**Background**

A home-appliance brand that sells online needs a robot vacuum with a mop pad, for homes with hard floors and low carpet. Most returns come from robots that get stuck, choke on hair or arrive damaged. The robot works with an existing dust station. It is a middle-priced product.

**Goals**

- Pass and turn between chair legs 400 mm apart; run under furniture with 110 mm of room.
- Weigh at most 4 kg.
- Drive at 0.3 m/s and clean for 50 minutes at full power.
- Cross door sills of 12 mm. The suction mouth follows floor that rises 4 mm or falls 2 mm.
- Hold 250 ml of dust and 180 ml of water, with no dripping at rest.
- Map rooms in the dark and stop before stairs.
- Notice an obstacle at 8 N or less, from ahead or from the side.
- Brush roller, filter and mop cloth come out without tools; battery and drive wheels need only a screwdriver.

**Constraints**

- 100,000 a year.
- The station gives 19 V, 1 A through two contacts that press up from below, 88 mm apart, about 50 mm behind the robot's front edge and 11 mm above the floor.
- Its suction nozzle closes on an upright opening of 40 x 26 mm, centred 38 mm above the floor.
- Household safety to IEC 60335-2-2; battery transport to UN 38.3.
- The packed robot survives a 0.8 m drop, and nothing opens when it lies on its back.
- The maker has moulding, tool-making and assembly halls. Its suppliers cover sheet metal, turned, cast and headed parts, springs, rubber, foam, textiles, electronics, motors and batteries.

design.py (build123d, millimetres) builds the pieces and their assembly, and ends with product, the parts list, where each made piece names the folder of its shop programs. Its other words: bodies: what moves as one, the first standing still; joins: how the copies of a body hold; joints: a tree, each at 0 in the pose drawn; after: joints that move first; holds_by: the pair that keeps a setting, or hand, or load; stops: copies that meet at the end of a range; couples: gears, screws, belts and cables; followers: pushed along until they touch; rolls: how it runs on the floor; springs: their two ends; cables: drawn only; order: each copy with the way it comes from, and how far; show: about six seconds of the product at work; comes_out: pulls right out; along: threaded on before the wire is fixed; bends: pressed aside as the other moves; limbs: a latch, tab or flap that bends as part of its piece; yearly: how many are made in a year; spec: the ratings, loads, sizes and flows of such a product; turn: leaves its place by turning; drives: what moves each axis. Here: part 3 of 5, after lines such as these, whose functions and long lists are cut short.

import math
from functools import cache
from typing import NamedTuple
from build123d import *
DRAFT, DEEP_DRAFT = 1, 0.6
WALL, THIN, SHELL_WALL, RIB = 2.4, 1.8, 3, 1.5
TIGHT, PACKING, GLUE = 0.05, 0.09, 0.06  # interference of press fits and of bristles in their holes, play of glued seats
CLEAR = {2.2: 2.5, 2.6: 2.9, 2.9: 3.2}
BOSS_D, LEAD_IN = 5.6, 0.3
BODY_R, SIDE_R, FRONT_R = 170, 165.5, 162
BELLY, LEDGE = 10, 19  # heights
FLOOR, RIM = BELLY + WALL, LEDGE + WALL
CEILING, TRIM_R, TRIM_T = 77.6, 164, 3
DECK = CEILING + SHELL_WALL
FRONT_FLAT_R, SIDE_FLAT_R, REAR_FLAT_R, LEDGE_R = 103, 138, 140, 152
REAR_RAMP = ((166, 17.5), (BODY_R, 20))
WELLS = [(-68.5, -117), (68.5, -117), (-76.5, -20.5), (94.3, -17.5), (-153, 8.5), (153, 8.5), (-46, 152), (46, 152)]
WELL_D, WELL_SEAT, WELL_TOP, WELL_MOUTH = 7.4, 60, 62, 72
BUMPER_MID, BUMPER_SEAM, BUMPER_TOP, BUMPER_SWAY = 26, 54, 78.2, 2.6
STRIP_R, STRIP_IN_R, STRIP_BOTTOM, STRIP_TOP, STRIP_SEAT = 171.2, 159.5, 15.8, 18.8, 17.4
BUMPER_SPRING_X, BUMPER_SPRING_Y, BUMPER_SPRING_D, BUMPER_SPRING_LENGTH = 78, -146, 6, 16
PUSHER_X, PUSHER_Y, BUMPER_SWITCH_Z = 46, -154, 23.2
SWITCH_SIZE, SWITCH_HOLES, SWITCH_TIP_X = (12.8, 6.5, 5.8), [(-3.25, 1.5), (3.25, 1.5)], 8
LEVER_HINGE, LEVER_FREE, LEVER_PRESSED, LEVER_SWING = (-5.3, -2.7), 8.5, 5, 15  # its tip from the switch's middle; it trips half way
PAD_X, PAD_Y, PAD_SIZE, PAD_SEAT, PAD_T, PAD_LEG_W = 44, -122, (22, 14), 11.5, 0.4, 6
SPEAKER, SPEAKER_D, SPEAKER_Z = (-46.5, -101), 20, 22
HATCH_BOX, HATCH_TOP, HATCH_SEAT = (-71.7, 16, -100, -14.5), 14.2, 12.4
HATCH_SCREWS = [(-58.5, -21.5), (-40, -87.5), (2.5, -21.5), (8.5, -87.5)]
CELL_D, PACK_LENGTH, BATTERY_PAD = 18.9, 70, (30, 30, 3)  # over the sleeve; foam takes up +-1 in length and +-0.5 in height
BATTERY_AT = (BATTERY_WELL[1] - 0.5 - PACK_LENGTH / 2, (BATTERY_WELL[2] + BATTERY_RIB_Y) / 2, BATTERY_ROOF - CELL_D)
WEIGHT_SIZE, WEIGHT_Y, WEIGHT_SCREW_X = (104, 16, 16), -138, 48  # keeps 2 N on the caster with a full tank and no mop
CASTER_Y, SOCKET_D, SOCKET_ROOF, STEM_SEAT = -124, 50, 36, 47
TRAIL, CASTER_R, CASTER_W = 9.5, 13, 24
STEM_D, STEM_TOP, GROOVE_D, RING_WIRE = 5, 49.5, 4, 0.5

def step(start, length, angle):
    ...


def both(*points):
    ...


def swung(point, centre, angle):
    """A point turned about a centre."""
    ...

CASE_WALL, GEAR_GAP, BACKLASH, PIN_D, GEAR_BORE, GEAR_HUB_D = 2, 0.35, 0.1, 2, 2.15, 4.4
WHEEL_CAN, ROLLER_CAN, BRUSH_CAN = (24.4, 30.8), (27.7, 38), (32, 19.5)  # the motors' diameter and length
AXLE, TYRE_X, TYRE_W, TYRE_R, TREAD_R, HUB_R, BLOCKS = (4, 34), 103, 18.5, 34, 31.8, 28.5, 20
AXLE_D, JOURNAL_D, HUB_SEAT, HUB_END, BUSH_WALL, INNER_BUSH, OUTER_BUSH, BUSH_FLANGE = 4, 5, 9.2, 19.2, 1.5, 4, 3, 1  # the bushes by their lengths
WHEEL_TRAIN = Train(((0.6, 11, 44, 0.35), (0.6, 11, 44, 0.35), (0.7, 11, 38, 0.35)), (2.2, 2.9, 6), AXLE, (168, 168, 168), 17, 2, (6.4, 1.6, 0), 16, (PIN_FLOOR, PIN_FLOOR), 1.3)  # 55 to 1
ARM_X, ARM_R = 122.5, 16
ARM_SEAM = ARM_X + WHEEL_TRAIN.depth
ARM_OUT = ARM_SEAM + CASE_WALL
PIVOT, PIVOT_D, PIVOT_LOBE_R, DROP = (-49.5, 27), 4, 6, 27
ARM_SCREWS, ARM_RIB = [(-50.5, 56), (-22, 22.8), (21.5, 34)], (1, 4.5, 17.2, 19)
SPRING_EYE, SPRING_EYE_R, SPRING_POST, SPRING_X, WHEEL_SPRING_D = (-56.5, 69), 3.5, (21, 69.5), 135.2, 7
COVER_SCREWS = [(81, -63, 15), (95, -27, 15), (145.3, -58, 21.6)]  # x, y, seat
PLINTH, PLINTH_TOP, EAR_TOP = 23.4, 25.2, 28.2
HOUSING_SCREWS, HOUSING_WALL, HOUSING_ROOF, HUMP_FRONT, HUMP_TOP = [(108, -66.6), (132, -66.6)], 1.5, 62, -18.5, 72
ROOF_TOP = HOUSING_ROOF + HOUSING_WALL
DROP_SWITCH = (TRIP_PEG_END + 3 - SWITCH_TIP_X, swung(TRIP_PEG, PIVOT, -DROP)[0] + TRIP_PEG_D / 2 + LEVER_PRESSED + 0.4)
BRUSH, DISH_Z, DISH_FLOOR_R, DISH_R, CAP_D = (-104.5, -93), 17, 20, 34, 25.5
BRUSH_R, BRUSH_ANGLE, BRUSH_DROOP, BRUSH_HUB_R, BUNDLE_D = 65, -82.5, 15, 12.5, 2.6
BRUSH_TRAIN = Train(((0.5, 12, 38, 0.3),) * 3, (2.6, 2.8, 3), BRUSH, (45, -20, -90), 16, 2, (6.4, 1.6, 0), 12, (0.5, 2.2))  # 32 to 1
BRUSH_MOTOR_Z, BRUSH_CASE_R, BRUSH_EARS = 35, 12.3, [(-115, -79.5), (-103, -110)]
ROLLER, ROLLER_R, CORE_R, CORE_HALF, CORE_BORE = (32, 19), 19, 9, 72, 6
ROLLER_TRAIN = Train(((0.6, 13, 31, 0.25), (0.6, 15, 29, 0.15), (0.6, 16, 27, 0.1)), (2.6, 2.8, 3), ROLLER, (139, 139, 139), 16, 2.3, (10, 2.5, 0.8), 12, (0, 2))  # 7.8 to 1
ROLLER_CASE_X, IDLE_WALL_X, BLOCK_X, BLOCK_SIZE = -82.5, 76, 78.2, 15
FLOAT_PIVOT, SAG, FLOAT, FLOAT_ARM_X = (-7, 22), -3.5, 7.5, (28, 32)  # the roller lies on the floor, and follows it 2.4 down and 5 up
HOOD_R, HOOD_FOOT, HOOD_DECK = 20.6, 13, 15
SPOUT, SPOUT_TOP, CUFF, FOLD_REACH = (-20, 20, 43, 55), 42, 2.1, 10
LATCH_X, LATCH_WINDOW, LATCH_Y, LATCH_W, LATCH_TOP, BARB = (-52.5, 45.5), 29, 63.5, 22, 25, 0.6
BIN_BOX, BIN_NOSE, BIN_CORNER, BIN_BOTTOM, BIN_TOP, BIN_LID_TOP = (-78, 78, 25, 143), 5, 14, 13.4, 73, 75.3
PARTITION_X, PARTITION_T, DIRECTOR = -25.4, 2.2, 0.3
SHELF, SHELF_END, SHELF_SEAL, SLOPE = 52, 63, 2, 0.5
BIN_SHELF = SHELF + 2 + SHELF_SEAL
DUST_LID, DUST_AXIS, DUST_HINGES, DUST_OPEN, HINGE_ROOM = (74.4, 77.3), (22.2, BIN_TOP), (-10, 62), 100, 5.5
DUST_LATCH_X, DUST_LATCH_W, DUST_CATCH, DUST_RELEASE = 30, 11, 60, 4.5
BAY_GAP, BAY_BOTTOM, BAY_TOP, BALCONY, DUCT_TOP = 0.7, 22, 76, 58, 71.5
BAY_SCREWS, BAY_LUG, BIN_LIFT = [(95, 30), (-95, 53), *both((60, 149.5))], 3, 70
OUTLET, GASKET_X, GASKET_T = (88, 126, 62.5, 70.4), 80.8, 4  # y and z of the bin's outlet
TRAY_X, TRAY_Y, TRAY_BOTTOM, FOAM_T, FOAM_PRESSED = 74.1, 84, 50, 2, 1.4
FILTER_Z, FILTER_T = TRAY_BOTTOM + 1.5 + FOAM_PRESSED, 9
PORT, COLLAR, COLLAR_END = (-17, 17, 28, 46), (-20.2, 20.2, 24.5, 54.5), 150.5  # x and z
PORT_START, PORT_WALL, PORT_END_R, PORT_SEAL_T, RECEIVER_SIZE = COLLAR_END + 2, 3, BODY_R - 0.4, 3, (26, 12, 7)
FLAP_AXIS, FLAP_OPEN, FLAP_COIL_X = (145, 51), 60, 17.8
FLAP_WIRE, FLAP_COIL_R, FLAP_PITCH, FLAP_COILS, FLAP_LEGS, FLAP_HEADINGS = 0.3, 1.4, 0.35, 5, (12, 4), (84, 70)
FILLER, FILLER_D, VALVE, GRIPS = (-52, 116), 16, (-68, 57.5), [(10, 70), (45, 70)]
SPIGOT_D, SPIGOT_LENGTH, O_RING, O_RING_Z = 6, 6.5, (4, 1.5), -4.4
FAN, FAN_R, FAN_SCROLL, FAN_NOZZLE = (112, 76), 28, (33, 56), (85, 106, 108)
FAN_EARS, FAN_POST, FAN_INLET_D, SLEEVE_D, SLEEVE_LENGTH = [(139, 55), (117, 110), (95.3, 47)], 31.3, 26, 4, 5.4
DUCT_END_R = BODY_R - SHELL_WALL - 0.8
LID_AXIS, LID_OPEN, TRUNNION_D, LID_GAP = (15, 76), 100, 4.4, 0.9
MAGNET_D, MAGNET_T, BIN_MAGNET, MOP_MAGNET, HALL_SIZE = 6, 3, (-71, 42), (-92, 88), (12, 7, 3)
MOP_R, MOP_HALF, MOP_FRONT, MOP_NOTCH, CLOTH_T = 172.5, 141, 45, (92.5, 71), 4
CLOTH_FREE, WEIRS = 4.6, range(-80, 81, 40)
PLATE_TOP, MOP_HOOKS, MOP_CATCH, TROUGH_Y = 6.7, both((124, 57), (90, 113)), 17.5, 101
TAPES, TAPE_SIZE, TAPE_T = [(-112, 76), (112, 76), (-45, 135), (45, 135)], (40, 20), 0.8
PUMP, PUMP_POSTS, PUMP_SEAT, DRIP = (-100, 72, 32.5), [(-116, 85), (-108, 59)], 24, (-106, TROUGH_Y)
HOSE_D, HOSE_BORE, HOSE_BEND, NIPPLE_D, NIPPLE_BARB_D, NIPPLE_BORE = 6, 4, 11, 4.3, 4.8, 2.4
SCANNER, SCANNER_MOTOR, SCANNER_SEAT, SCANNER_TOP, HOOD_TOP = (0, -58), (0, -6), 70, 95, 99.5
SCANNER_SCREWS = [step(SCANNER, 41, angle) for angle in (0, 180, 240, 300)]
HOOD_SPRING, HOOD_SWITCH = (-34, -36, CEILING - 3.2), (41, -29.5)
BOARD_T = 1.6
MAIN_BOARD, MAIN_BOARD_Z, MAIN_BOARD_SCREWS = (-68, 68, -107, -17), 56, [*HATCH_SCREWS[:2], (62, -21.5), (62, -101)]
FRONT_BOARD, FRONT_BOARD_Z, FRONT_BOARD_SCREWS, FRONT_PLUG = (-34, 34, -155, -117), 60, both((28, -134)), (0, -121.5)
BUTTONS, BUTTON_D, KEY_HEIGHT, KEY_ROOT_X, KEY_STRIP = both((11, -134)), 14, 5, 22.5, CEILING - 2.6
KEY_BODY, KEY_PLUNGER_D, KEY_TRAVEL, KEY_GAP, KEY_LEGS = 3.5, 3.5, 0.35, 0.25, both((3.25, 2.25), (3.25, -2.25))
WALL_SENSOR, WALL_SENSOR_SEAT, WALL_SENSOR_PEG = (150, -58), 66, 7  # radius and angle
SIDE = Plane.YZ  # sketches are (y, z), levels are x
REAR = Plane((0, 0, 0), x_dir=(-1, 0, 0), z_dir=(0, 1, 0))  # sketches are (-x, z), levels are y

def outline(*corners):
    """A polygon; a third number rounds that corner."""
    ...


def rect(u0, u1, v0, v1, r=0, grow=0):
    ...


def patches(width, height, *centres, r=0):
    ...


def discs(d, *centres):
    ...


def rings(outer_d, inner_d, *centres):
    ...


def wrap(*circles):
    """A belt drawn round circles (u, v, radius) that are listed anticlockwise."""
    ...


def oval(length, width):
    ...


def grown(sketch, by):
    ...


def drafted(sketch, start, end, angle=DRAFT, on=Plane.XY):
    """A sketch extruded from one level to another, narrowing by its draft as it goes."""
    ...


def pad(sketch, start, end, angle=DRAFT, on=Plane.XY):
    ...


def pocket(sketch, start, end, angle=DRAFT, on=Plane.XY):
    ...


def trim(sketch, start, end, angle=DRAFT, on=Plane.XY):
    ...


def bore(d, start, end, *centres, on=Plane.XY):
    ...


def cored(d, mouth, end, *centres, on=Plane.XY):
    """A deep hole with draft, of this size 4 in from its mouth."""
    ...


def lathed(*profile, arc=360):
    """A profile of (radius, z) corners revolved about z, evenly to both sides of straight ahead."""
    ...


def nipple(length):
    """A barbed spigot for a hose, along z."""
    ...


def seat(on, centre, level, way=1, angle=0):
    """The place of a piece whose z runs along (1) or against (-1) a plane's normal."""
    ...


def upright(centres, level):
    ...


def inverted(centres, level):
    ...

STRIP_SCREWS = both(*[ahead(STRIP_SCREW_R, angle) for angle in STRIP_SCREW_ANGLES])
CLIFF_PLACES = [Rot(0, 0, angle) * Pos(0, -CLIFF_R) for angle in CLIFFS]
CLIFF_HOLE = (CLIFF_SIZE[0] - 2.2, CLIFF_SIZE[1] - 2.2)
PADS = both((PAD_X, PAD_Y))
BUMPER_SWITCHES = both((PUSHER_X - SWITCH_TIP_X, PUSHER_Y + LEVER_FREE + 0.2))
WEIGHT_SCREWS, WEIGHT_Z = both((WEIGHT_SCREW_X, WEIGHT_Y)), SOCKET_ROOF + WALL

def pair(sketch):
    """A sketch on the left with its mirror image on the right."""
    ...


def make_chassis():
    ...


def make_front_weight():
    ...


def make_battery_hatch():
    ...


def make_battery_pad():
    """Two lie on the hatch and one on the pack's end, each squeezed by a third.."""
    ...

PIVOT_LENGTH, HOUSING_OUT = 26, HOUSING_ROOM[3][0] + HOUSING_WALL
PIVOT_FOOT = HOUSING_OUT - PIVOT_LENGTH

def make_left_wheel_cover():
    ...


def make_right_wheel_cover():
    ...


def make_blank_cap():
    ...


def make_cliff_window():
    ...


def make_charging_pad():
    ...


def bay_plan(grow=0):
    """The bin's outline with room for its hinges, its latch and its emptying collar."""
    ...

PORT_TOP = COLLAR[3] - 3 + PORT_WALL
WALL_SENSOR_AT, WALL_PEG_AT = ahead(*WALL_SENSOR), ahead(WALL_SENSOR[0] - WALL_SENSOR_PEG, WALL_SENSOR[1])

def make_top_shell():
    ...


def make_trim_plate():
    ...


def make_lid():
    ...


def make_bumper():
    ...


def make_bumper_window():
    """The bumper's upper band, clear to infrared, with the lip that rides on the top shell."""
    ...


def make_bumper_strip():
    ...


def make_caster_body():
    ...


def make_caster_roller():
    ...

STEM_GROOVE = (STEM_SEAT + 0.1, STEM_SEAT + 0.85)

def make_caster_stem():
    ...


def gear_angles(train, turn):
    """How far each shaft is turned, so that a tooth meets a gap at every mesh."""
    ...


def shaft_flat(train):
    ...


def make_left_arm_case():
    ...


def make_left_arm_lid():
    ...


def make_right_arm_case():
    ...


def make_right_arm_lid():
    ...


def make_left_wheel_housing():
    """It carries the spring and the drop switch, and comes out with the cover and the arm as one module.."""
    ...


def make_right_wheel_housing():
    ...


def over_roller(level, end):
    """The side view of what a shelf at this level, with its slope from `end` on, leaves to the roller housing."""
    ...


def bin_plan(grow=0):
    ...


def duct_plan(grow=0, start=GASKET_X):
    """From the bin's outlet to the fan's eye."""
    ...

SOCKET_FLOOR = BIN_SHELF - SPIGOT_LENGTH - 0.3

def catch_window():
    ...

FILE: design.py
def make_bin_bay():
    gasket_room = rect(BIN_BOX[1], GASKET_X, OUTLET[0] - 4.2, OUTLET[1] + 4.2)
    hinge_x = BIN_BOX[1] + BAY_GAP + THIN + 0.2
    top_y, top_z = swung(ROLLER, FLOAT_PIVOT, FLOAT)
    lugs = Sketch() + [wrap((x, y, 3.6), (math.copysign(min(abs(x), 70), x), min(y + 4, 138), 6)) for x, y in BAY_SCREWS]
    with BuildPart() as room:
        pad(bay_plan(), BAY_TOP, BAY_BOTTOM - 1, DEEP_DRAFT)
        pocket(over_roller(SHELF + 2, SHELF_END + 1.2), -100, 100, 0, SIDE)
        backing = Sketch() + [rect(-90, BIN_BOX[0] - 0.08, y - 0.6, y + 0.6) for y in OUTLET[:2]] + pair(rect(39.4, 40.6, 0, BIN_BOX[2] - 0.08))
        pocket(backing, BAY_TOP, BAY_BOTTOM - 1, -DEEP_DRAFT)  # these hold the bin against the outlet's and the port's seal
    with BuildPart() as bay:
        pad(bay_plan(THIN + 0.1), BALCONY, BAY_TOP, DEEP_DRAFT)
        pad(bay_plan(THIN + 0.1), BALCONY, BAY_BOTTOM, DEEP_DRAFT)
        pocket(over_roller(SHELF, SHELF_END), -100, 100, 0, SIDE)
        pad(duct_plan(THIN, BIN_BOX[1]) + grown(gasket_room, THIN), BALCONY, DUCT_TOP, DEEP_DRAFT)
        pad(lugs, BALCONY, BALCONY + BAY_LUG, 0)
        pad(port_socket(), PORT_START - 1, PORT_START + 2, 0, REAR)
        pad(pair(rect(hinge_x, hinge_x + 3.6, LID_AXIS[0] - 4.6, BIN_BOX[2] + 6)), BALCONY, CEILING - 0.05, DEEP_DRAFT)  # the lid's saddles
        pad(pair(rect(hinge_x - 2, hinge_x + 1, BIN_BOX[2] + 1, BIN_BOX[2] + 3)), BALCONY, BAY_TOP - 1, DEEP_DRAFT)
        add(room.part, mode=Mode.SUBTRACT)
        pad(pair(rect(60, 61.6, top_y - 3, top_y + 3)), SHELF + 0.5, top_z + HOOD_R + THIN)  # the roller housing's upper stop
        pad(discs(SPIGOT_D + 4.2, VALVE), BIN_SHELF - 0.5, SOCKET_FLOOR - 1.6)  # the socket for the tank's valve
        add(seat(Plane.XY, VALVE, SOCKET_FLOOR - 1, -1) * nipple(6.6))  # the pump's hose goes on here
        pad(patches(10, 2, *both((60, BIN_BOX[2] + 8))), SHELF + 1, BIN_SHELF, 0)
        pocket(gasket_room, BAY_TOP + 1, BALCONY + 2, DEEP_DRAFT)
        pocket(duct_plan(0, GASKET_X + THIN), DUCT_TOP, BALCONY + 2)
        pocket(rect(GASKET_X - 1, GASKET_X + 3, *OUTLET[:2]), DUCT_TOP, OUTLET[2])
        pocket(pair(rect(hinge_x - 1, hinge_x + 5, LID_AXIS[0] - TRUNNION_D / 2 - 0.1, LID_AXIS[0] + TRUNNION_D / 2 + 0.1)), DECK, LID_AXIS[1], 0)
        for side in (1, -1):
            bore(TRUNNION_D + 0.2, side * (hinge_x - 0.1), side * (hinge_x + 5), LID_AXIS, on=SIDE)
        bore(FAN_INLET_D, BALCONY - 1, BALCONY + 3, FAN)
        bore(CLEAR[2.6], BALCONY, BALCONY + BAY_LUG, *BAY_SCREWS)
        pocket(discs(SPIGOT_D + 2.2, VALVE), BIN_SHELF - 0.5, BIN_SHELF - 2.2, 30)
        bore(SPIGOT_D + 0.4, BIN_SHELF, SOCKET_FLOOR, VALVE)  # squeezes the O-ring by 20 %
        cored(NIPPLE_BORE, SOCKET_FLOOR, SOCKET_FLOOR - 8, VALVE)
        pocket(rect(*SPOUT, r=3, grow=1.4), SHELF - 1, SHELF + 3, 0)
        pocket(port_window() + catch_window(), COLLAR_END - 1, COLLAR_END + 5, 0, REAR)
    return bay.part


def port_plan(grow=0):
    x0, x1, z0, z1 = COLLAR
    return rect(x0, x1, z0 + 0.5, z1 - 3, 1, grow)


def port_socket():
    return rect(COLLAR[0] - PORT_WALL - 2, COLLAR[1] + PORT_WALL + 2, BAY_BOTTOM, BALCONY)


def port_window():
    return port_plan(PORT_WALL) + rect(COLLAR[0] - PORT_WALL, COLLAR[1] + PORT_WALL, BELLY, PORT[2] + 5)


def make_duct_lid():
    with BuildPart() as lid:
        pad(duct_plan(THIN - 0.15, GASKET_X + 0.15), DUCT_TOP, DUCT_TOP + THIN, 0)
        pad(rect(GASKET_X + 0.15, GASKET_X + THIN, OUTLET[0] - 3, OUTLET[1] + 3), DUCT_TOP + 1, DUCT_TOP + 3, 0)
        pad(duct_plan(-0.15, GASKET_X + 4) - duct_plan(-1.4, GASKET_X + 5.3), DUCT_TOP, DUCT_TOP - 1.2, 0)
    return lid.part


def outlet_seal_plan():
    y0, y1, z0, z1 = OUTLET
    return rect(y0 - 4, y1 + 4, z0 - 2.45, z1 + 4.1, 1) - rect(y0 + 0.1, y1 - 0.1, z0 + 1.6, z1, 1)


def make_outlet_seal():
    """Its own z runs out from the bin's side."""
    with BuildPart() as seal:
        pad(outlet_seal_plan(), 0, GASKET_T, 0)
    return seal.part


def make_inlet_seal():
    with BuildPart() as seal:
        pad(rect(*SPOUT, r=3, grow=8) - rect(*SPOUT, r=3, grow=4.7), 0, SHELF_SEAL + 1, 0)
    return seal.part


def make_fan_seal():
    with BuildPart() as seal:
        pad(rings(FAN_INLET_D + 9, FAN_INLET_D), 0, 3.4, 0)
    return seal.part


def make_fan_mount():
    with BuildPart() as mount:
        pad(rings(10.2, SLEEVE_D), 0, 2, 0)
    return mount.part


def nozzle_plan(grow=0):
    return rect(-FAN_NOZZLE[0], -FAN_NOZZLE[1], FAN_SCROLL[0] + 2, FAN_SCROLL[1] - 1, 2, grow)


def make_exhaust_duct():
    start = FAN_NOZZLE[2] - 3
    with BuildPart() as duct:
        pad(nozzle_plan(1.4), start, 150, -DEEP_DRAFT, REAR)
        pocket(nozzle_plan(GLUE / 2), start, FAN_NOZZLE[2], 0, REAR)
        pocket(nozzle_plan(GLUE / 2), FAN_NOZZLE[2], 151, -DEEP_DRAFT, REAR)
        trim(discs(2 * DUCT_END_R), 0, DECK, 0)
    return duct.part


def make_port_duct():
    """It runs from the seal at the bin's collar out to the shell's face, where the station's nozzle meets it."""
    with BuildPart() as duct:
        pad(port_plan(PORT_WALL - GLUE / 2), PORT_START, PORT_START + 2.5, 0, REAR)
        pad(port_plan(PORT_WALL - GLUE / 2), PORT_START + 2.5, BODY_R, -DEEP_DRAFT, REAR)
        pocket(port_plan(), PORT_START, BODY_R + 1, -DEEP_DRAFT, REAR)
        trim(discs(2 * PORT_END_R), 0, DECK, 0)
    return duct.part


def make_port_seal():
    """The bin's collar squeezes it by a third."""
    with BuildPart() as seal:
        pad(port_plan(PORT_WALL - 0.1) - port_plan(-0.1), 0, PORT_SEAL_T, 0)
    return seal.part


def bin_form(t):
    ramp = (REAR_RAMP[0][1] - BELLY) / (REAR_RAMP[0][0] - REAR_FLAT_R)
    with BuildPart() as body:
        pad(bin_plan(-t), BIN_TOP, BELLY, DEEP_DRAFT)
        add(lathed((0, BIN_BOTTOM + t), (REAR_FLAT_R, BIN_BOTTOM + t), (REAR_FLAT_R + 30, BIN_BOTTOM + t + 30 * ramp), (REAR_FLAT_R + 30, DECK), (0, DECK)), mode=Mode.INTERSECT)
        pocket(over_roller(BIN_SHELF + t, SHELF_END + 1.5 + 0.6 * t), -100, 100, 0, SIDE)
        pocket(outline((t - BIN_BOX[1] + 2.6, BELLY), (t - BIN_BOX[1] - 1, BELLY + 20), (-100, BELLY)), 0, 200, 0, REAR)  # leads the bin past the outlet's seal
    return body.part


def dust_plan(grow=0):
    return bin_plan(grow - THIN) & rect(PARTITION_X + PARTITION_T / 2 - grow, 100, 0, 200)


def tank_plan(grow=0):
    return bin_plan(grow - THIN) & rect(-100, PARTITION_X - PARTITION_T / 2 + grow, 0, 200)


def port_land():
    return rect(*COLLAR, r=1, grow=3.6)


def collar_tongues(grow=0):
    x0, x1, z0, z1 = COLLAR
    return Sketch() + [rect(x0, x1, z - 0.5, z + 0.5, grow=grow) for z in (z0 - 1.5, z1 + 1.5)]


def latch_patch(half, start, end):
    """At the dust lid's latch, outward from the bin's rear wall."""
    return rect(DUST_LATCH_X - half, DUST_LATCH_X + half, BIN_BOX[3] + start, BIN_BOX[3] + end)


CURB_TOP = BIN_SHELF + THIN + 3


def curb_plan():
    x0, x1, y0, y1 = SPOUT
    return rect(x0, x1, y0 - 1.6, y1, 3, 1.4)


def make_bin():
    """Dust on the left of the partition, water on the right."""
    wall = BIN_BOX[2]
    stop_y, stop_z = swung((wall, BIN_TOP + 2.3), DUST_AXIS, DUST_OPEN)  # the open dust lid leans on this corner
    cheek = outline((stop_y, stop_z), (wall - 0.4, stop_z, 2), (wall - 0.4, BIN_TOP), (wall + 1, BIN_TOP), (wall + 1, BIN_TOP - 10), (stop_y, BIN_TOP - 2, 2))
    with BuildPart() as room:
        add(bin_form(THIN))
        pocket(rect(PARTITION_X - PARTITION_T / 2, PARTITION_X + PARTITION_T / 2, 0, 200), BIN_TOP, BELLY, -DEEP_DRAFT)
        pocket(patches(1.2, 8, *[(x, BIN_BOX[3] - 2) for x in (22, 55)]) + patches(8, 1.2, (BIN_BOX[1] - 2, TRAY_Y + 10), (PARTITION_X + 1, TRAY_Y + 10)) - rect(-100, PARTITION_X, 0, 200),
               TRAY_BOTTOM, BELLY, -DEEP_DRAFT)  # the filter frame rests on these
        pocket(rect(BIN_BOX[1] - 5, BIN_BOX[1], TRAY_Y - 1.3, TRAY_Y - 0.1) + rect(PARTITION_X, PARTITION_X + 4, TRAY_Y - 1.3, TRAY_Y - 0.1), TRAY_BOTTOM + 8, BELLY, -DEEP_DRAFT)
    with BuildPart() as box:
        add(bin_form(0))
        pad(port_land(), BIN_BOX[3] - 1.5, BIN_BOX[3], 0, REAR)
        pad(latch_patch(DUST_LATCH_W / 2 - 0.5, -1, 1.6), BIN_TOP, DUST_CATCH, DEEP_DRAFT)  # the dust lid catches under this
        for x in DUST_HINGES:
            for side in (1, -1):
                add(drafted(cheek, x - 5, x + 5, 0, SIDE) & drafted(rect(x + side * 2, x + side * 4.2, 0, 40), stop_z, BIN_TOP - 11, DEEP_DRAFT))
            bore(PIN_D - TIGHT, x - 5, x + 5, DUST_AXIS, on=SIDE)
        add(room.part, mode=Mode.SUBTRACT)
        pad(curb_plan(), BIN_SHELF + 1, CURB_TOP, 0)
        pocket(rect(*SPOUT, r=3), CURB_TOP, BIN_SHELF - 1)
        pad(discs(9, VALVE), BIN_SHELF + 1, BIN_SHELF + 3, 0)
        bore(SPIGOT_D + GLUE, BIN_SHELF - 1, BIN_SHELF + 4, VALVE)
        pocket(rect(*PORT, r=3), BIN_BOX[3] - 3.2, BIN_BOX[3] + 1, -DRAFT, REAR)
        pocket(collar_tongues(0.06), BIN_BOX[3], BIN_BOX[3] - 0.7, DRAFT, REAR)
        pocket(rect(*OUTLET, r=1), BIN_BOX[1] - 3, BIN_BOX[1] + 1, -DRAFT, SIDE)
    return box.part


def make_inlet_flap():
    """Glued along its front edge: the suction lifts it, and it keeps the dirt in when the bin is carried."""
    with BuildPart() as flap:
        pad(curb_plan(), 0, 0.5, 0)
    return flap.part


def make_tank_lid():
    """Welded by ultrasound to the rim and the partition. It is drawn standing on its energy director, which melts away"""
    under = BIN_TOP + DIRECTOR
    with BuildPart() as lid:
        pad(bin_plan() & rect(-100, PARTITION_X, 0, 200), under, BIN_LID_TOP, 0)
        pad(tank_plan(0.9) - tank_plan(0.2), under, BIN_TOP, 45)
        pad(tank_plan(-0.05) - tank_plan(-1.3), under, BIN_TOP - 1.5, 0)  # locates it, and keeps the flash out of the tank
        pad(discs(MAGNET_D + 2.6, BIN_MAGNET), under, BIN_LID_TOP - MAGNET_T - 1.2, 0)
        bore(MAGNET_D + GLUE, BIN_LID_TOP, BIN_LID_TOP - MAGNET_T, BIN_MAGNET)
        bore(FILLER_D, BIN_TOP - 1, BIN_LID_TOP, FILLER)
        bore(1, BIN_TOP - 1, BIN_LID_TOP, (FILLER[0], FILLER[1] - 40))  # air vent
    return lid.part


def make_filler_plug():
    r = FILLER_D / 2
    with BuildPart() as plug:
        add(lathed((0, 0), (r - 2, 0), (r - 2, -3.8), (r - 0.4, -3.8), (r + 0.6, -2.6), (r + 0.3, -2.1), (r + 0.3, 0), (r + 2.5, 0), (r + 2.5, 1.4), (0, 1.4)))
        pad(wrap((0, 0, 5), (0, -r - 8, 3.5)), 0, 1.4, 0)
    return plug.part


def dust_lid_plan():
    return bin_plan() & rect(PARTITION_X + 0.2, 100, 0, 200)

def make_dust_lid():
    """Hinged at the front; one latch holds it on its seal, and a finger under the latch's ledge frees it and swings it open."""
    (under, top), grips, half = DUST_LID, patches(16, 20, *GRIPS, r=5), DUST_LATCH_W / 2
    ribs = rect(PARTITION_X + 3.9, TRAY_X - 3, TRAY_Y + 2.6, TRAY_Y + 4.2) + rect(PARTITION_X + 3.9, TRAY_X - 9, BIN_BOX[3] - 6.4, BIN_BOX[3] - 4.8)
    knuckle = discs(4.6, DUST_AXIS) + outline((DUST_AXIS[0] - 2.3, DUST_AXIS[1]), (DUST_AXIS[0], DUST_AXIS[1]), (DUST_AXIS[0], under), (BIN_BOX[2] + 1, under), (BIN_BOX[2] + 1, top), (DUST_AXIS[0] - 2.2, top, 2))
    y, catch = BIN_BOX[3], DUST_CATCH - 0.05
    with BuildPart() as lid:
        pad(dust_lid_plan() + latch_patch(half, -1, 3.3), under, top, 0)
        pad(ribs, under, FILTER_Z + FILTER_T, DEEP_DRAFT)  # these press the filter on its foam
        pad(grown(grips, 1.6), under + 0.5, top - 10.6)
        pocket(grips, top, top - 9)  # for finger and thumb
        for x in DUST_HINGES:
            pad(knuckle, x - 1.7, x + 1.7, 0, SIDE)
            bore(PIN_D + 0.15, x - 2, x + 2, DUST_AXIS, on=SIDE)
        pad(latch_patch(half, 1.7, 3.3), under, catch - 3.2, DEEP_DRAFT)
        pad(outline((y + 0.8, catch), (y + 6.5, catch), (y + 6.5, catch - 1.8), (y + 2.8, catch - 1.8), (y + 2.2, catch - 3), (y + 0.8, catch - 0.6)), DUST_LATCH_X - half + 2, DUST_LATCH_X + half - 2, 0, SIDE)
        pocket(latch_patch(half - 1.6, 0.1, 1.7), under, top, 0)
    return lid.part


def make_lid_seal():
    """Lies on the bin's rim and on the filter frame's."""
    with BuildPart() as seal:
        pad(dust_lid_plan() - (dust_plan(-1.8) & rect(-100, 100, 0, TRAY_Y - 1.6)) - tray_plan(-1.8), 0, FOAM_T, 0)
    return seal.part


def make_filter_seal():
    """Round the clean air's way from the filter frame to the bin's outlet; its own z runs out from the frame's side."""
    y0, y1, z0, _ = OUTLET
    with BuildPart() as seal:
        pad(rect(y0 - 3.5, y1 + 3.1, z0 - 4, BIN_TOP) - rect(y0, y1, z0, DECK), 0, 3, 0)
    return seal.part


def tray_plan(grow=0):
    return dust_plan(grow - 0.15) & rect(-100, TRAY_X + grow, TRAY_Y - grow, 200)


def make_filter_frame():
    y0, y1, z0, _ = OUTLET
    panes = patches(14, 14, *[(-9.5 + 17 * i, TRAY_Y + 11 + 17 * j) for i in range(5) for j in range(3)], r=2)
    with BuildPart() as frame:
        pad(tray_plan(), BIN_TOP, TRAY_BOTTOM, DEEP_DRAFT)
        pocket(tray_plan(-1.5), BIN_TOP, TRAY_BOTTOM + 1.5, DEEP_DRAFT)
        pocket(panes, TRAY_BOTTOM - 1, TRAY_BOTTOM + 2, 0)
        pocket(rect(BIN_BOX[1] - 6, BIN_BOX[1], y0, y1), BIN_TOP, z0)
    return frame.part


def make_prefilter():
    with BuildPart() as foam:
        pad(tray_plan(-1.75), 0, FOAM_T, 0)
    return foam.part


def make_filter():
    with BuildPart() as cassette:
        pad(tray_plan(-1.8), 0, FILTER_T, 0)  # its paper lets the air through, and is drawn solid
        pleats = Sketch() + [outline((x - 1.7, FILTER_T + 0.1), (x, 1.5), (x + 1.7, FILTER_T + 0.1)) for x in range(-17, 66, 4)]
        pocket(pleats.mirror(Plane.YZ), TRAY_Y + 5, BIN_BOX[3] - 7, 0, REAR)
    return cassette.part


def make_port_collar():
    y, z = FLAP_AXIS
    x0, x1, z0, _ = COLLAR
    lip = COLLAR_END - 2
    stop_z = z - (lip - y) / math.tan(math.radians(FLAP_OPEN))
    with BuildPart() as collar:
        pad(rect(*COLLAR, r=1, grow=3), BIN_BOX[3], COLLAR_END, DRAFT, REAR)
        pocket(outline((COLLAR_END - 1.6, z0 - 3.2), (COLLAR_END + 0.2, z0 - 3.2), (COLLAR_END + 0.2, z0 - 1.4)), x0 - 5, x1 + 5, 0, SIDE)  # leads it past the port's seal
        pad(collar_tongues(), BIN_BOX[3], BIN_BOX[3] - 0.6, DRAFT, REAR)
        pocket(rect(*COLLAR, r=1), BIN_BOX[3], lip, DRAFT, REAR)
        pocket(rect(x0 + 0.1, x1 - 0.1, z0 + 0.1, stop_z, 1), lip - 0.1, COLLAR_END, 0, REAR)
        pocket(rect(x0 - 1.9, x1 + 1.9, z - 1.1, z + 1.1), BIN_BOX[3], y + 1.1, 0, REAR)  # the flap's trunnions turn here
    return collar.part


def make_flap():
    y, z = FLAP_AXIS
    half = COLLAR[1] - 0.5
    with BuildPart() as flap:
        pad(rect(-half, half, COLLAR[2] + 1.2, z - 3.2, 1.5) + rect(half, 0.5 - FLAP_COIL_X, z - 5, z), y, BIN_BOX[3], 0, REAR)
        pad(discs(3.6, FLAP_AXIS), -half, FLAP_COIL_X - 0.5, 0, SIDE)
        pad(discs(2, FLAP_AXIS), -half - 2.2, half + 2.2, 0, SIDE)
        pocket(rect(y - 3, y - 1.7, z - 2.6, z + 1) + rect(y - 3, y, z - 0.01, z + 1) - discs(3.6, FLAP_AXIS), -half, half, 0, SIDE)
    return flap.part


def flap_spring_legs():
    """The root and the tip of each leg, about the coil's own z."""
    legs = []
    for heading, length, z in zip(FLAP_HEADINGS, (-FLAP_LEGS[0], FLAP_LEGS[1]), (0, FLAP_COILS * FLAP_PITCH)):
        root = step((0, 0), FLAP_COIL_R, heading - 90)
        legs.append((Vector(*root, z), Vector(*step(root, length, heading), z)))
    return legs


def make_flap_spring():
    """A torsion spring: one leg lies down the flap's back, the other under the collar's top."""
    r = FLAP_WIRE / 2
    with BuildPart() as spring:
        pad(rings(2 * (FLAP_COIL_R + r + 0.02), 2 * (FLAP_COIL_R - r - 0.02)), -r - 0.02, FLAP_COILS * FLAP_PITCH + r + 0.02, 0)
        for root, tip in flap_spring_legs():
            pad(discs(FLAP_WIRE), 0, (tip - root).length, 0, Plane(root, z_dir=tip - root))
    return spring.part


# ---------------------------------------------------------------- mop


def mop_plan(inset=0):
    half, (notch_x, notch_y), front = MOP_HALF - inset, (MOP_NOTCH[0] + inset, MOP_NOTCH[1] + inset), MOP_FRONT + inset
    side = [(notch_x, notch_y), (notch_x, front, 6.5 - inset), (half, front, 6.5 - inset), (half, 200)]
    return outline(*side, *[(-u, *rest) for u, *rest in side[::-1]]) & discs(2 * (MOP_R - inset))


def make_mop_cloth():
    with BuildPart() as cloth:
        pad(mop_plan(), 0, CLOTH_FREE, 0)  # the plate presses it on the floor
    return cloth.part


def hook_y(y, reach):
    """The front hooks catch forward and the rear ones backward; their 45 degree ramps let go at a pull."""
    return y + math.copysign(1.5 + reach, y - TROUGH_Y)


def make_mop_plate():
    trough = rect(DRIP[0] - 5, -DRIP[0] + 5, TROUGH_Y - 3.5, TROUGH_Y + 3.5, 3)
    with BuildPart() as plate:
        pad(mop_plan(2.5), CLOTH_T, PLATE_TOP, 0)
        pad((((mop_plan(2.7) - mop_plan(4.3)) + grown(trough, 1.4) + patches(1.4, 120, *both((23, 120), (70, 120)))) - trough) & mop_plan(2.7), PLATE_TOP, BELLY)
        for x, y in MOP_HOOKS:
            out = lambda reach: hook_y(y, reach)
            pad(rect(x - 4.5, x + 4.5, out(-1.3), out(0)), PLATE_TOP, MOP_CATCH + 3.8, DEEP_DRAFT)
            pad(outline((out(-0.5), MOP_CATCH - 0.55), (out(0.2 + BARB), MOP_CATCH + 0.75), (out(0.2 + BARB), MOP_CATCH + 1.2), (out(-0.5), MOP_CATCH + 3.6)), x - 4, x + 4, 0, SIDE)
            pocket(rect(x - 5, x + 5, out(0), out(2.2)), CLOTH_T, PLATE_TOP, 0)
        pocket(patches(TAPE_SIZE[0] + 0.6, TAPE_SIZE[1] + 0.6, *TAPES, r=2.3), CLOTH_T, CLOTH_T + TAPE_T, 0)
        pad(rings(MAGNET_D + 2.6, MAGNET_D + GLUE, MOP_MAGNET), PLATE_TOP, PLATE_TOP + MAGNET_T, 0)
        weirs = [(x, TROUGH_Y) for x in WEIRS]  # the trough fills before they spill, so each gets its share
        pad(discs(4.2, *weirs), PLATE_TOP, PLATE_TOP + 1.5)
        bore(2.2, CLOTH_T, BELLY, *weirs)
    return plate.part


def make_hook_tape():
    with BuildPart() as tape:
        pad(patches(*TAPE_SIZE, r=2), 0, TAPE_T, 0)
    return tape.part


# ---------------------------------------------------------------- boards, bare


def board(box, screws):
    with BuildPart() as laminate:
        pad(rect(*box, r=2), 0, BOARD_T, 0)
        bore(3, 0, BOARD_T, *screws)
    return laminate.part


def make_main_board():
    return board(MAIN_BOARD, MAIN_BOARD_SCREWS)


def make_front_board():
    with BuildPart() as laminate:
        add(board(FRONT_BOARD, FRONT_BOARD_SCREWS))
        bore(1.1, 0, BOARD_T, *[(x + u, y + v) for x, y in BUTTONS for u, v in KEY_LEGS])
    return laminate.part


# ---------------------------------------------------------------- springs, standard parts and bought units


def coil(outer_d, wire, length):
    with BuildPart() as spring:
        pad(rings(outer_d, outer_d - 2 * wire), 0, length, 0)
    return spring.part


SPRING_FROM = (SPRING_EYE[0] + SPRING_EYE_R + 0.2, SPRING_EYE[1])
SPRING_TO = (SPRING_POST[0] - 0.05, SPRING_POST[1])
WHEEL_SPRING_WIRE, BUMPER_SPRING_WIRE = 0.7, 0.45


def make_wheel_spring():
    """Its hooks go on through the arm's eye and the post's slot; the coil is drawn between the two"""
    return coil(WHEEL_SPRING_D, WHEEL_SPRING_WIRE, math.dist(SPRING_FROM, SPRING_TO))


def make_bumper_spring():
    return coil(BUMPER_SPRING_D, BUMPER_SPRING_WIRE, BUMPER_SPRING_LENGTH)


def pan_head(d, length, head_d, head_h, tip):
    r = d / 2
    with BuildPart() as screw:
        add(lathed((0, -length), (tip[0], -length), (r, tip[1] - length), (r, 0), (head_d / 2, 0), (head_d / 2, 0.55 * head_h), (0.32 * head_d, head_h), (0, head_h)))
        pocket(patches(0.52 * head_d, 0.13 * head_d) + patches(0.13 * head_d, 0.52 * head_d), head_h, 0.45 * head_h, 0)
    return screw.part


@cache
def make_tapping_screw(d, length):
    return pan_head(d, length, 1.9 * d, 0.83 * d, (0.1 * d, 0.8 * d))


@cache
def make_machine_screw(d, length):
    head_d, head_h = {2: (4, 1.6), 2.5: (5, 2.1), 3: (5.6, 2.4)}[d]
    return pan_head(d, length, head_d, head_h, (0.38 * d, 0.12 * d))


@cache
def make_dowel(d, length):
    with BuildPart() as pin:
        add(lathed((0, 0), (0.4 * d, 0), (d / 2, 0.1 * d), (d / 2, length - 0.1 * d), (0.4 * d, length), (0, length)))
    return pin.part


def bush(d, length, flange=0):
    r, outer = d / 2 + 0.03, d / 2 + BUSH_WALL
    end = [(outer, length - flange), (outer + flange, length - flange), (outer + flange, length)] if flange else [(outer, length - LEAD_IN), (outer - LEAD_IN, length)]
    with BuildPart() as sleeve:
        add(lathed((r, LEAD_IN), (r + LEAD_IN, 0), (outer - LEAD_IN, 0), (outer, LEAD_IN), *end, (r + 0.2, length), (r, length - 0.2)))
    return sleeve.part


def make_inner_bush():
    return bush(JOURNAL_D, INNER_BUSH, BUSH_FLANGE)


def make_outer_bush():
    return bush(AXLE_D, OUTER_BUSH)


def make_magnet():
    with BuildPart() as magnet:
        pad(discs(MAGNET_D), 0, MAGNET_T, 0)
    return magnet.part


def make_bearing_inner():
    return coil(6.9, 0.95, 5)


def make_bearing_outer():
    return coil(11, 2, 5)


def make_grip_ring():
    """It sinks into the stem's groove when the caster is pushed in or pulled out."""
    with BuildPart() as ring:
        Torus(STEM_D / 2 + 0.05, RING_WIRE / 2, major_angle=310)
    return ring.part


def make_o_ring():
    with BuildPart() as ring:
        Torus(sum(O_RING) / 2, O_RING[1] / 2)
    return ring.part


def make_fan_sleeve():
    """The screw clamps this, and its flange squeezes the rubber mounts by 15 %."""
    with BuildPart() as sleeve:
        add(lathed((1.45, 0), (SLEEVE_D / 2, 0), (SLEEVE_D / 2, SLEEVE_LENGTH), (4, SLEEVE_LENGTH), (4, SLEEVE_LENGTH + 0.6), (1.45, SLEEVE_LENGTH + 0.6)))
    return sleeve.part


def motor_can(train, d, length, screw_d):
    """z = 0 at the front face; the tapped holes lie on y."""
    boss_d, boss_h, _ = train.boss
    add(lathed((0, -length), (d / 2, -length, 1), (d / 2, 0, 0.8), (boss_d / 2, 0), (boss_d / 2, boss_h, 0.4), (0, boss_h)))
    bore(d - 7.4, -4.5, 5 - length)
    bore(screw_d, 0, -3.5, (0, train.screws / 2), (0, -train.screws / 2))


def motor_threads(train, d, pitch):
    return [{"male": False, "d": d, "pitch": pitch, "from": [0, y, 0], "to": [0, y, -3.5]} for y in (train.screws / 2, -train.screws / 2)]


def rotor(train, d, length, tail):
    """Armature, and a shaft with a flat on whose shoulder the pinion stops."""
    r, land = train.shaft_d / 2, train.boss[2]
    tip = land + train.level(1) - 0.2
    add(lathed((0, -tail), (r, -tail), (r, tip - LEAD_IN), (r - LEAD_IN, tip), (0, tip)))
    pocket(shaft_flat(train), land + CASE_WALL + 0.15, tip, 0)
    pad(discs(d - 8.2), -4.7, 5.2 - length, 0)


def make_wheel_motor():
    """370 size, with the encoder's two-channel Hall board on its tail; the drop switch is wired through its socket."""
    with BuildPart() as motor:
        motor_can(WHEEL_TRAIN, *WHEEL_CAN, 3)
        pad(patches(1, 2.5, (0, 9), (0, -9)), -30.5, -32, 0)
        pad(discs(23), -32, -33.2, 0)
        pad(patches(3.6, 12, (8, 0)) + patches(3, 1.5, (-5, 6.4), (-5, -6.4)), -33.2, -37.5, 0)
        bore(WHEEL_TRAIN.shaft_d + 0.1, 2, -40)
    return motor.part


def make_wheel_motor_rotor():
    with BuildPart() as shaft:
        rotor(WHEEL_TRAIN, *WHEEL_CAN, 37.5)
        pad(discs(11), -34, -37, 0)  # the encoder's magnet
    return shaft.part


def make_roller_motor():
    """385 size."""
    with BuildPart() as motor:
        motor_can(ROLLER_TRAIN, *ROLLER_CAN, 2.5)
        pad(discs(9), -38, -40.5, 0)
        pad(patches(2.8, 0.5, (0, 10.5), (0, -10.5)), -37.5, -42, 0)
        bore(ROLLER_TRAIN.shaft_d + 0.1, 3, -41)
    return motor.part


def make_roller_motor_rotor():
    with BuildPart() as shaft:
        rotor(ROLLER_TRAIN, *ROLLER_CAN, 42.5)
        pad(discs(5), -40.6, -41.6, 0)
    return shaft.part


def make_brush_motor():
    """500 size, flat."""
    with BuildPart() as motor:
        motor_can(BRUSH_TRAIN, *BRUSH_CAN, 2)
        pad(discs(8), -19.5, -20.5, 0)
        pad(patches(2, 0.5, (8, 8), (8, -8)), -19, -22, 0)
        bore(BRUSH_TRAIN.shaft_d + 0.1, 2, -21)
    return motor.part


def make_brush_motor_rotor():
    with BuildPart() as shaft:
        rotor(BRUSH_TRAIN, *BRUSH_CAN, 22)
        pad(discs(4), -20.6, -21.4, 0)
    return shaft.part


def make_fan():
    """A scroll with its eye on top, the motor and its driver underneath."""
    low, high = FAN_SCROLL
    x0, x1, end = FAN_NOZZLE
    with BuildPart() as fan:
        pad(discs(2 * FAN_R, FAN) + rect(x0, x1, FAN[1], end - 3), low, high - 0.4, 0)
        pad(nozzle_plan(), end - 4, end, 0, REAR)
        pad(Sketch() + [wrap((*ear, 4), (*FAN, 14)) for ear in FAN_EARS], low, low + 2, 0)
        pad(discs(30, FAN), low, low - 8, 0)
        pad(patches(26, 26, FAN, r=4), low - 8, low - 9.6, 0)
        bore(2 * FAN_R - 3, low + 2, high - 2, FAN)
        pocket(nozzle_plan(-1.5), FAN[1] + 8, end, 0, REAR)
        bore(FAN_INLET_D, high - 3, high, FAN)
        bore(3.1, low - 7, low + 3, FAN)
        bore(SLEEVE_D + 0.6, low, low + 2, *FAN_EARS)
    return fan.part


def make_impeller():
    low, high = FAN_SCROLL
    blade = (rings(36, 34, (14, 8)) & rect(0, 30, -30, 8) & rings(47, 16))
    with BuildPart() as impeller:
        add(lathed((0, low - 6.9), (1.5, low - 6.9), (1.5, low + 2.5), (24, low + 2.5), (24, low + 4), (6, low + 4, 3), (2, low + 10), (0, low + 10)))
        with PolarLocations(0, 7):
            add(drafted(blade, low + 3.5, high - 4, 0))
        pad(rings(48, FAN_INLET_D + 1), high - 4, high - 3, 0)
    return impeller.part


def make_scanner_base():
    low, plate = SCANNER_SEAT - 3, SCANNER_SEAT + 3
    belt = lambda grow: wrap((*SCANNER, 26.3 + grow), (*SCANNER_MOTOR, 4.5 + grow))
    with BuildPart() as base:
        pad(wrap((*SCANNER, 31), (*SCANNER_MOTOR, 12)), low, plate, 0)
        pad(Sketch() + [wrap((*ear, 3.6), (*SCANNER, 12)) for ear in SCANNER_SCREWS], SCANNER_SEAT - 2, SCANNER_SEAT, 0)
        pad(discs(21, SCANNER_MOTOR), low, low - 12.5, 0)
        pad(discs(10, SCANNER_MOTOR), plate, plate + 3.4, 0)
        pad(belt(1.2) - belt(0), plate + 1, plate + 2.2, 0)
        bore(20.2, low + 2, plate, SCANNER)
        bore(CLEAR[2.6], low, plate, *SCANNER_SCREWS)
    return base.part


def make_scanner_head():
    plate = SCANNER_SEAT + 3
    with BuildPart() as head:
        add(lathed((0, plate - 3.9), (10, plate - 3.9), (10, plate + 0.2), (26.1, plate + 0.2), (26.1, plate + 3.5), (28, plate + 4.5), (28, SCANNER_TOP, 2), (0, SCANNER_TOP)))
        bore(9, -22, -30, (-11, SCANNER_TOP - 7), on=REAR)  # receiver
        bore(6, -22, -30, (12, SCANNER_TOP - 7), on=REAR)  # laser
    return head.part


def make_battery():
    """Four 18650 cells and their protection board in a shrink sleeve."""
    _, y, z = BATTERY_AT
    half = CELL_D / 2
    with BuildPart() as pack:
        pad(discs(CELL_D + 0.02, *[(y + u, z + v) for u in (half, -half) for v in (half, -half)]) + patches(CELL_D + 7, CELL_D + 7, (y, z)), BATTERY_AT[0] - PACK_LENGTH / 2, BATTERY_AT[0] + PACK_LENGTH / 2, 0, SIDE)
    return pack.part


PUMP_INLET = (DRIP[0], PUMP[1] - 4.5)


def make_pump():
    x, y, z = PUMP
    with BuildPart() as pump:
        pad(patches(17, 17, (y, z), r=4), x, x - 18, 0, SIDE)
        pad(discs(15.5, (y, z)), x - 18, x - 38, 0, SIDE)
        pad(patches(0.5, 2, (y - 5, z), (y + 5, z)), x - 38, x - 41, 0, SIDE)
        add([place * nipple(14.5) for place in (seat(Plane.XY, PUMP_INLET, z), seat(REAR, (-DRIP[0], z), y))])
        bore(NIPPLE_BORE, z + 14.5, z - 2, PUMP_INLET)
        bore(NIPPLE_BORE + 0.2, y + 14.5, y - 6.5, (-DRIP[0], z), on=REAR)
        pad(wrap(*[(*post, 3.5) for post in PUMP_POSTS]), PUMP_SEAT, PUMP_SEAT + 2, 0)
        bore(CLEAR[2.6], PUMP_SEAT, PUMP_SEAT + 2, *PUMP_POSTS)
    return pump.part


def make_tank_valve():
    r, tip, groove_r = SPIGOT_D / 2, -SPIGOT_LENGTH, O_RING[0] / 2
    groove = [(r, O_RING_Z - 1), (groove_r, O_RING_Z - 1), (groove_r, O_RING_Z + 1), (r, O_RING_Z + 1)]
    with BuildPart() as valve:
        add(lathed((1.2, tip), (r - 0.5, tip), (r, tip + 0.5), *groove, (r, 3), (4.2, 3), (4.2, 11), (0, 11), (0, 9.8), (1.2, 9.8)))
        add(seat(REAR, (0, 8), 3) * nipple(6.5))
        bore(NIPPLE_BORE - 0.1, 0, 9.5, (0, 8), on=REAR)
    return valve.part


def hose(*corners):
    with BuildPart() as tube:
        with BuildLine() as route:
            FilletPolyline(*corners, radius=HOSE_BEND)
        with BuildSketch(Plane(corners[0], z_dir=Vector(corners[1]) - Vector(corners[0]))):
            add(rings(HOSE_D, HOSE_BORE))
        sweep(path=route.wire())
    return tube.part


def make_dip_hose():
    """From the valve down to the tank's floor."""
    x, y = VALVE
    return hose((x, y + 4.5, BIN_SHELF + 8), (x, y + 19, BIN_SHELF + 8), (x, 104, BIN_BOTTOM + 5))


def make_feed_hose():
    """It comes with the bay, and is pushed on the pump from above before the top shell goes on."""
    top, side_x = SOCKET_FLOOR - 2, BIN_BOX[0] - 10
    low = top - 6 - HOSE_BEND
    return hose((*VALVE, top), (*VALVE, low), (side_x, 64, low), (side_x, 112, low), (side_x, 112, 60), (*PUMP_INLET, 60), (*PUMP_INLET, PUMP[2] + 9))


def make_drip_hose():
    _, y, z = PUMP
    return hose((DRIP[0], y + 9, z), (*DRIP, z), (*DRIP, FLOOR + 3.5))


def make_speaker():
    with BuildPart() as speaker:
        add(lathed((0, 1.5), (8, 0.4), (8, 0), (SPEAKER_D / 2 - GLUE / 2, 0), (SPEAKER_D / 2 - GLUE / 2, 3), (6, 3), (6, 5), (0, 5)))
    return speaker.part


def make_cliff_sensor():
    length, width = CLIFF_HOLE
    with BuildPart() as sensor:
        pad(oval(length - 2.4 - GLUE, width - 2.4 - GLUE), 0, 6.5, 0)
        pad(patches(8, 4), 6.5, 10, 0)
        bore(3, 0, 2, (5, 0), (-5, 0))
    return sensor.part


def make_wall_sensor():
    """Its origin is its screw; it looks along -y."""
    with BuildPart() as sensor:
        pad(wrap((0, WALL_SENSOR_PEG, 3), (0, -6, 3.5)), 0, -2, 0)
        pad(rect(-10, 10, -12, -4.5, 1), 0, -8, 0)
        bore(CLEAR[2.6], 0, -2)
        bore(2.1, 0, -2, (0, WALL_SENSOR_PEG))
        bore(4, -10, -13, (5, -4), (-5, -4), on=REAR)
    return sensor.part


def make_hall_sensor():
    length, width, height = HALL_SIZE
    with BuildPart() as sensor:
        pad(patches(length, width, r=0.8), 0, height, 0)
    return sensor.part


def make_rear_receiver():
    """Two eyes and a baffle, by which the robot backs onto the station's nozzle before it turns round to charge; they look along +y."""
    width, depth, height = RECEIVER_SIZE
    with BuildPart() as receiver:
        pad(rect(-width / 2, width / 2, 0, depth, 1), 0, height, 0)
        bore(4.5, depth, depth - 3, *both((6, height / 2)), on=REAR)
    return receiver.part


def make_key_switch():
    """A 6 x 6 x 5 tact switch for through holes."""
    with BuildPart() as switch:
        pad(patches(6, 6) + patches(1.2, 0.7, *KEY_LEGS), 0, KEY_BODY, 0)
        pad(discs(1, *KEY_LEGS), 0, -BOARD_T - 1.2, 0)
        bore(KEY_PLUNGER_D + 0.1, KEY_BODY - 2, KEY_BODY)
        bore(KEY_PLUNGER_D + 1, KEY_BODY - 2, KEY_BODY - 0.5)
    return switch.part


def make_key_plunger():
    with BuildPart() as plunger:
        pad(discs(KEY_PLUNGER_D), KEY_BODY - 0.5, KEY_HEIGHT, 0)
        pad(discs(KEY_PLUNGER_D + 0.8), KEY_BODY - 0.5, KEY_BODY - 2 + KEY_TRAVEL, 0)
    return plunger.part


def make_switch():
    """A subminiature microswitch lying flat, its lever toward -y."""
    length, width, height = SWITCH_SIZE
    with BuildPart() as switch:
        pad(patches(length, width), 0, height, 0)
        pad(patches(0.6, 3.5, *[(x, width / 2 + 1.7) for x in (-5, 0, 5)]), 2, height - 2, 0)
        bore(2 + GLUE, 0, height, *SWITCH_HOLES)
        pocket(discs(1.1, LEVER_HINGE) + rect(-5.6, -4.6, -width / 2, LEVER_HINGE[1]), 0.95, 4.85, 0)  # the lever's hinge
    return switch.part


def make_switch_lever():
    x, y = LEVER_HINGE
    tip = SWITCH_TIP_X - 0.5
    with BuildPart() as lever:
        pad(discs(1, LEVER_HINGE) + outline((x - 0.15, y), (x - 0.15, y - 1.3), (tip, -LEVER_FREE), (tip + 0.1, 0.3 - LEVER_FREE), (x + 0.15, y - 1.1), (x + 0.15, y)), 1, 4.8, 0)
    return lever.part


# ---------------------------------------------------------------- assembly

SIDES, KEYS = ((1, "left"), (-1, "right")), ("power", "return")


def shafts(train, on, levels, turn=0):
    """For each of a train's four shafts, its place in every gear case; a level is the motor's face and the way its shaft points."""
    return [[seat(on, centre, level, way, angle) for level, way in levels] for centre, angle in zip(train.centres, gear_angles(train, turn))]


def motors(train, on, levels):
    return [seat(on, train.centres[0], level - way * train.boss[2], way, train.headings[2]) for level, way in levels]


def motor_screws(train, on, levels):
    return [seat(on, hole, level + way * CASE_WALL, way) for level, way in levels for hole in train.motor_holes]


def pins(train, on, levels):
    return [seat(on, centre, level + way * start, way) for level, way in levels for centre, start in zip(train.centres[1:3], train.pin_starts)]


def across(centres, level):
    """The same places on the left and on the right, z pointing outward."""
    return [seat(SIDE, centre, side * level, side) for side, _ in SIDES for centre in centres]


def switches(centre, level):
    """A microswitch on the left, and one turned over on the right."""
    return [seat(Plane.XY, centre, level), seat(Plane.XY, (-centre[0], centre[1]), level + SWITCH_SIZE[2], -1, 180)]


def between(start, end):
    return Location(Plane(start, z_dir=Vector(end) - Vector(start)))


WHEEL_FACES, BRUSH_FACE, ROLLER_FACE = [(ARM_X, 1), (-ARM_X, -1)], [(BRUSH_MOTOR_Z, -1)], [(ROLLER_CASE_X, -1)]
WHEEL_SHAFTS, ROLLER_SHAFTS = shafts(WHEEL_TRAIN, SIDE, WHEEL_FACES), shafts(ROLLER_TRAIN, SIDE, ROLLER_FACE)
BRUSH_SHAFTS = shafts(BRUSH_TRAIN, Plane.XY, BRUSH_FACE, BRUSH_ANGLE)
ROLLER_PLACE, BRUSH_PLACE, CASTER_PLACE = seat(SIDE, ROLLER, 0), Pos(*BRUSH) * Rot(0, 0, BRUSH_ANGLE), Pos(0, CASTER_Y)
DROP_SWITCH_PLACES, BUMPER_SWITCH_PLACES = switches(DROP_SWITCH, ROOF_TOP), switches(BUMPER_SWITCHES[0], BUMPER_SWITCH_Z)
HOOD_SWITCH_PLACE = seat(Plane.XY, HOOD_SWITCH, CEILING, -1, 180)
SPRING_STARTS = [*[(side * BUMPER_SPRING_X, BUMPER_SPRING_Y, BUMPER_MID) for side, _ in SIDES], HOOD_SPRING]
BIN_SENSOR_PLACE = Pos(BIN_BOX[0] - BAY_GAP - THIN - 0.1, BIN_MAGNET[1], BALCONY) * Rot(0, DEEP_DRAFT, 0) * seat(SIDE, (0, 13), 0, -1)
BATTERY_PAD_PLACES = [*upright([(BATTERY_AT[0] + x, BATTERY_AT[1]) for x in (17, -17)], BELLY + 2.2), seat(SIDE, BATTERY_AT[1:], BATTERY_AT[0] - PACK_LENGTH / 2, -1)]
MOP_SENSOR_PLACE = seat(Plane.XY, MOP_MAGNET, FLOOR, 1, 90)
RECEIVER_PLACE = Pos(0, PORT_START + 2.5, PORT_TOP) * Rot(DEEP_DRAFT, 0, 0) * Pos(0, 1.5, 0)
FLAP_SPRING_PLACE = seat(SIDE, FLAP_AXIS, FLAP_COIL_X)
WALL_SENSOR_PLACE = Pos(*WALL_SENSOR_AT, WALL_SENSOR_SEAT) * Rot(0, 0, WALL_SENSOR[1])
FAN_SEAL_Z = FAN_SCROLL[1] - 0.4
COVER_SCREW_PLACES = [seat(Plane.XY, (side * x, y), z, -1) for side, _ in SIDES for x, y, z in COVER_SCREWS]


def copies(places, piece):
    return [place * piece for place in places]


if __name__ == "__main__":
    screw, middle_screw, long_screw, small_screw = make_tapping_screw(2.6, 8), make_tapping_screw(2.6, 9.5), make_tapping_screw(2.6, 13), make_tapping_screw(2.2, 8)
    switch, lever, hall_sensor = make_switch(), make_switch_lever(), make_hall_sensor()
    assembly = Compound(children=[
        make_chassis(),  # Chassis-1
        make_top_shell(),  # Top shell-1
        *copies(inverted(WELLS, WELL_SEAT), make_tapping_screw(2.9, 13)),  # Shell screw
        make_trim_plate(),  # Trim plate-1
        make_lid(),  # Lid-1
        make_battery(),  # Battery-1
        make_battery_hatch(),  # Battery hatch-1
        *copies(BATTERY_PAD_PLACES, make_battery_pad()),  # Battery pad
        *copies(inverted(HATCH_SCREWS, HATCH_SEAT), screw),  # Hatch screw
        Pos(-BRUSH[0], BRUSH[1], DISH_Z) * make_blank_cap(),  # Blank cap-1
        *copies([place * Pos(0, 0, LEDGE) for place in CLIFF_PLACES], make_cliff_window()),  # Cliff window
        *copies([place * Pos(0, 0, LEDGE) for place in CLIFF_PLACES], make_cliff_sensor()),  # Cliff sensor
        *copies(upright(PADS, PAD_SEAT), make_charging_pad()),  # Charging pad
        Pos(*SPEAKER, SPEAKER_Z) * make_speaker(),  # Speaker-1
        Pos(0, WEIGHT_Y, WEIGHT_Z) * make_front_weight(),  # Front weight-1
        *copies(upright(WEIGHT_SCREWS, WEIGHT_Z + WEIGHT_SIZE[2]), make_tapping_screw(2.9, 25)),  # Weight screw
        make_bumper(),  # Bumper-1
        make_bumper_window(),  # Bumper window-1
        make_bumper_strip(),  # Bumper strip-1
        *copies(inverted(STRIP_SCREWS, STRIP_SEAT), small_screw),  # Strip screw
        *copies([seat(REAR, (-x, z), y) for x, y, z in SPRING_STARTS], make_bumper_spring()),  # Bumper spring
        *copies(BUMPER_SWITCH_PLACES, switch),  # Bumper switch
        *copies(BUMPER_SWITCH_PLACES, lever),  # Bumper switch lever
        CASTER_PLACE * make_caster_body(),  # Caster body-1
        CASTER_PLACE * make_caster_stem(),  # Caster stem-1
        CASTER_PLACE * Pos(0, 0, STEM_GROOVE[0] + RING_WIRE / 2) * make_grip_ring(),  # Grip ring-1
        seat(SIDE, (CASTER_Y + TRAIL, CASTER_R), -16) * make_dowel(3, 32),  # Caster axle-1
        seat(SIDE, (CASTER_Y + TRAIL, CASTER_R), 0) * make_caster_roller(),  # Caster roller-1
        make_left_wheel_housing(),  # Left wheel housing-1
        make_right_wheel_housing(),  # Right wheel housing-1
        *copies(upright([(side * x, y) for side, _ in SIDES for x, y in HOUSING_SCREWS], EAR_TOP), screw),  # Housing screw
        make_left_wheel_cover(),  # Left wheel cover-1
        make_right_wheel_cover(),  # Right wheel cover-1
        *copies(COVER_SCREW_PLACES, screw),  # Cover screw

        *copies(across([PIVOT], PIVOT_FOOT), make_dowel(PIVOT_D, PIVOT_LENGTH)),  # Arm pivot
        *copies([between((side * SPRING_X, *SPRING_FROM), (side * SPRING_X, *SPRING_TO)) for side, _ in SIDES], make_wheel_spring()),  # Wheel spring
        *copies(DROP_SWITCH_PLACES, switch),  # Drop switch
        *copies(DROP_SWITCH_PLACES, lever),  # Drop switch lever
        make_left_arm_case(),  # Left arm case-1
        make_right_arm_case(),  # Right arm case-1
        make_left_arm_lid(),  # Left arm lid-1
        make_right_arm_lid(),  # Right arm lid-1
        *copies(across(ARM_SCREWS, ARM_OUT), small_screw),  # Arm screw
        *copies(across([AXLE], ARM_X), make_inner_bush()),  # Inner bush
        *copies(across([AXLE], ARM_SEAM), make_outer_bush()),  # Outer bush
        *copies(pins(WHEEL_TRAIN, SIDE, WHEEL_FACES), make_dowel(PIN_D, WHEEL_TRAIN.pin)),  # Wheel gear pin
        *copies(motors(WHEEL_TRAIN, SIDE, WHEEL_FACES), make_wheel_motor()),  # Wheel motor
        *copies(motor_screws(WHEEL_TRAIN, SIDE, WHEEL_FACES), make_machine_screw(3, 5)),  # Wheel motor screw
        *copies(WHEEL_SHAFTS[0], make_wheel_motor_rotor()),  # Wheel motor rotor
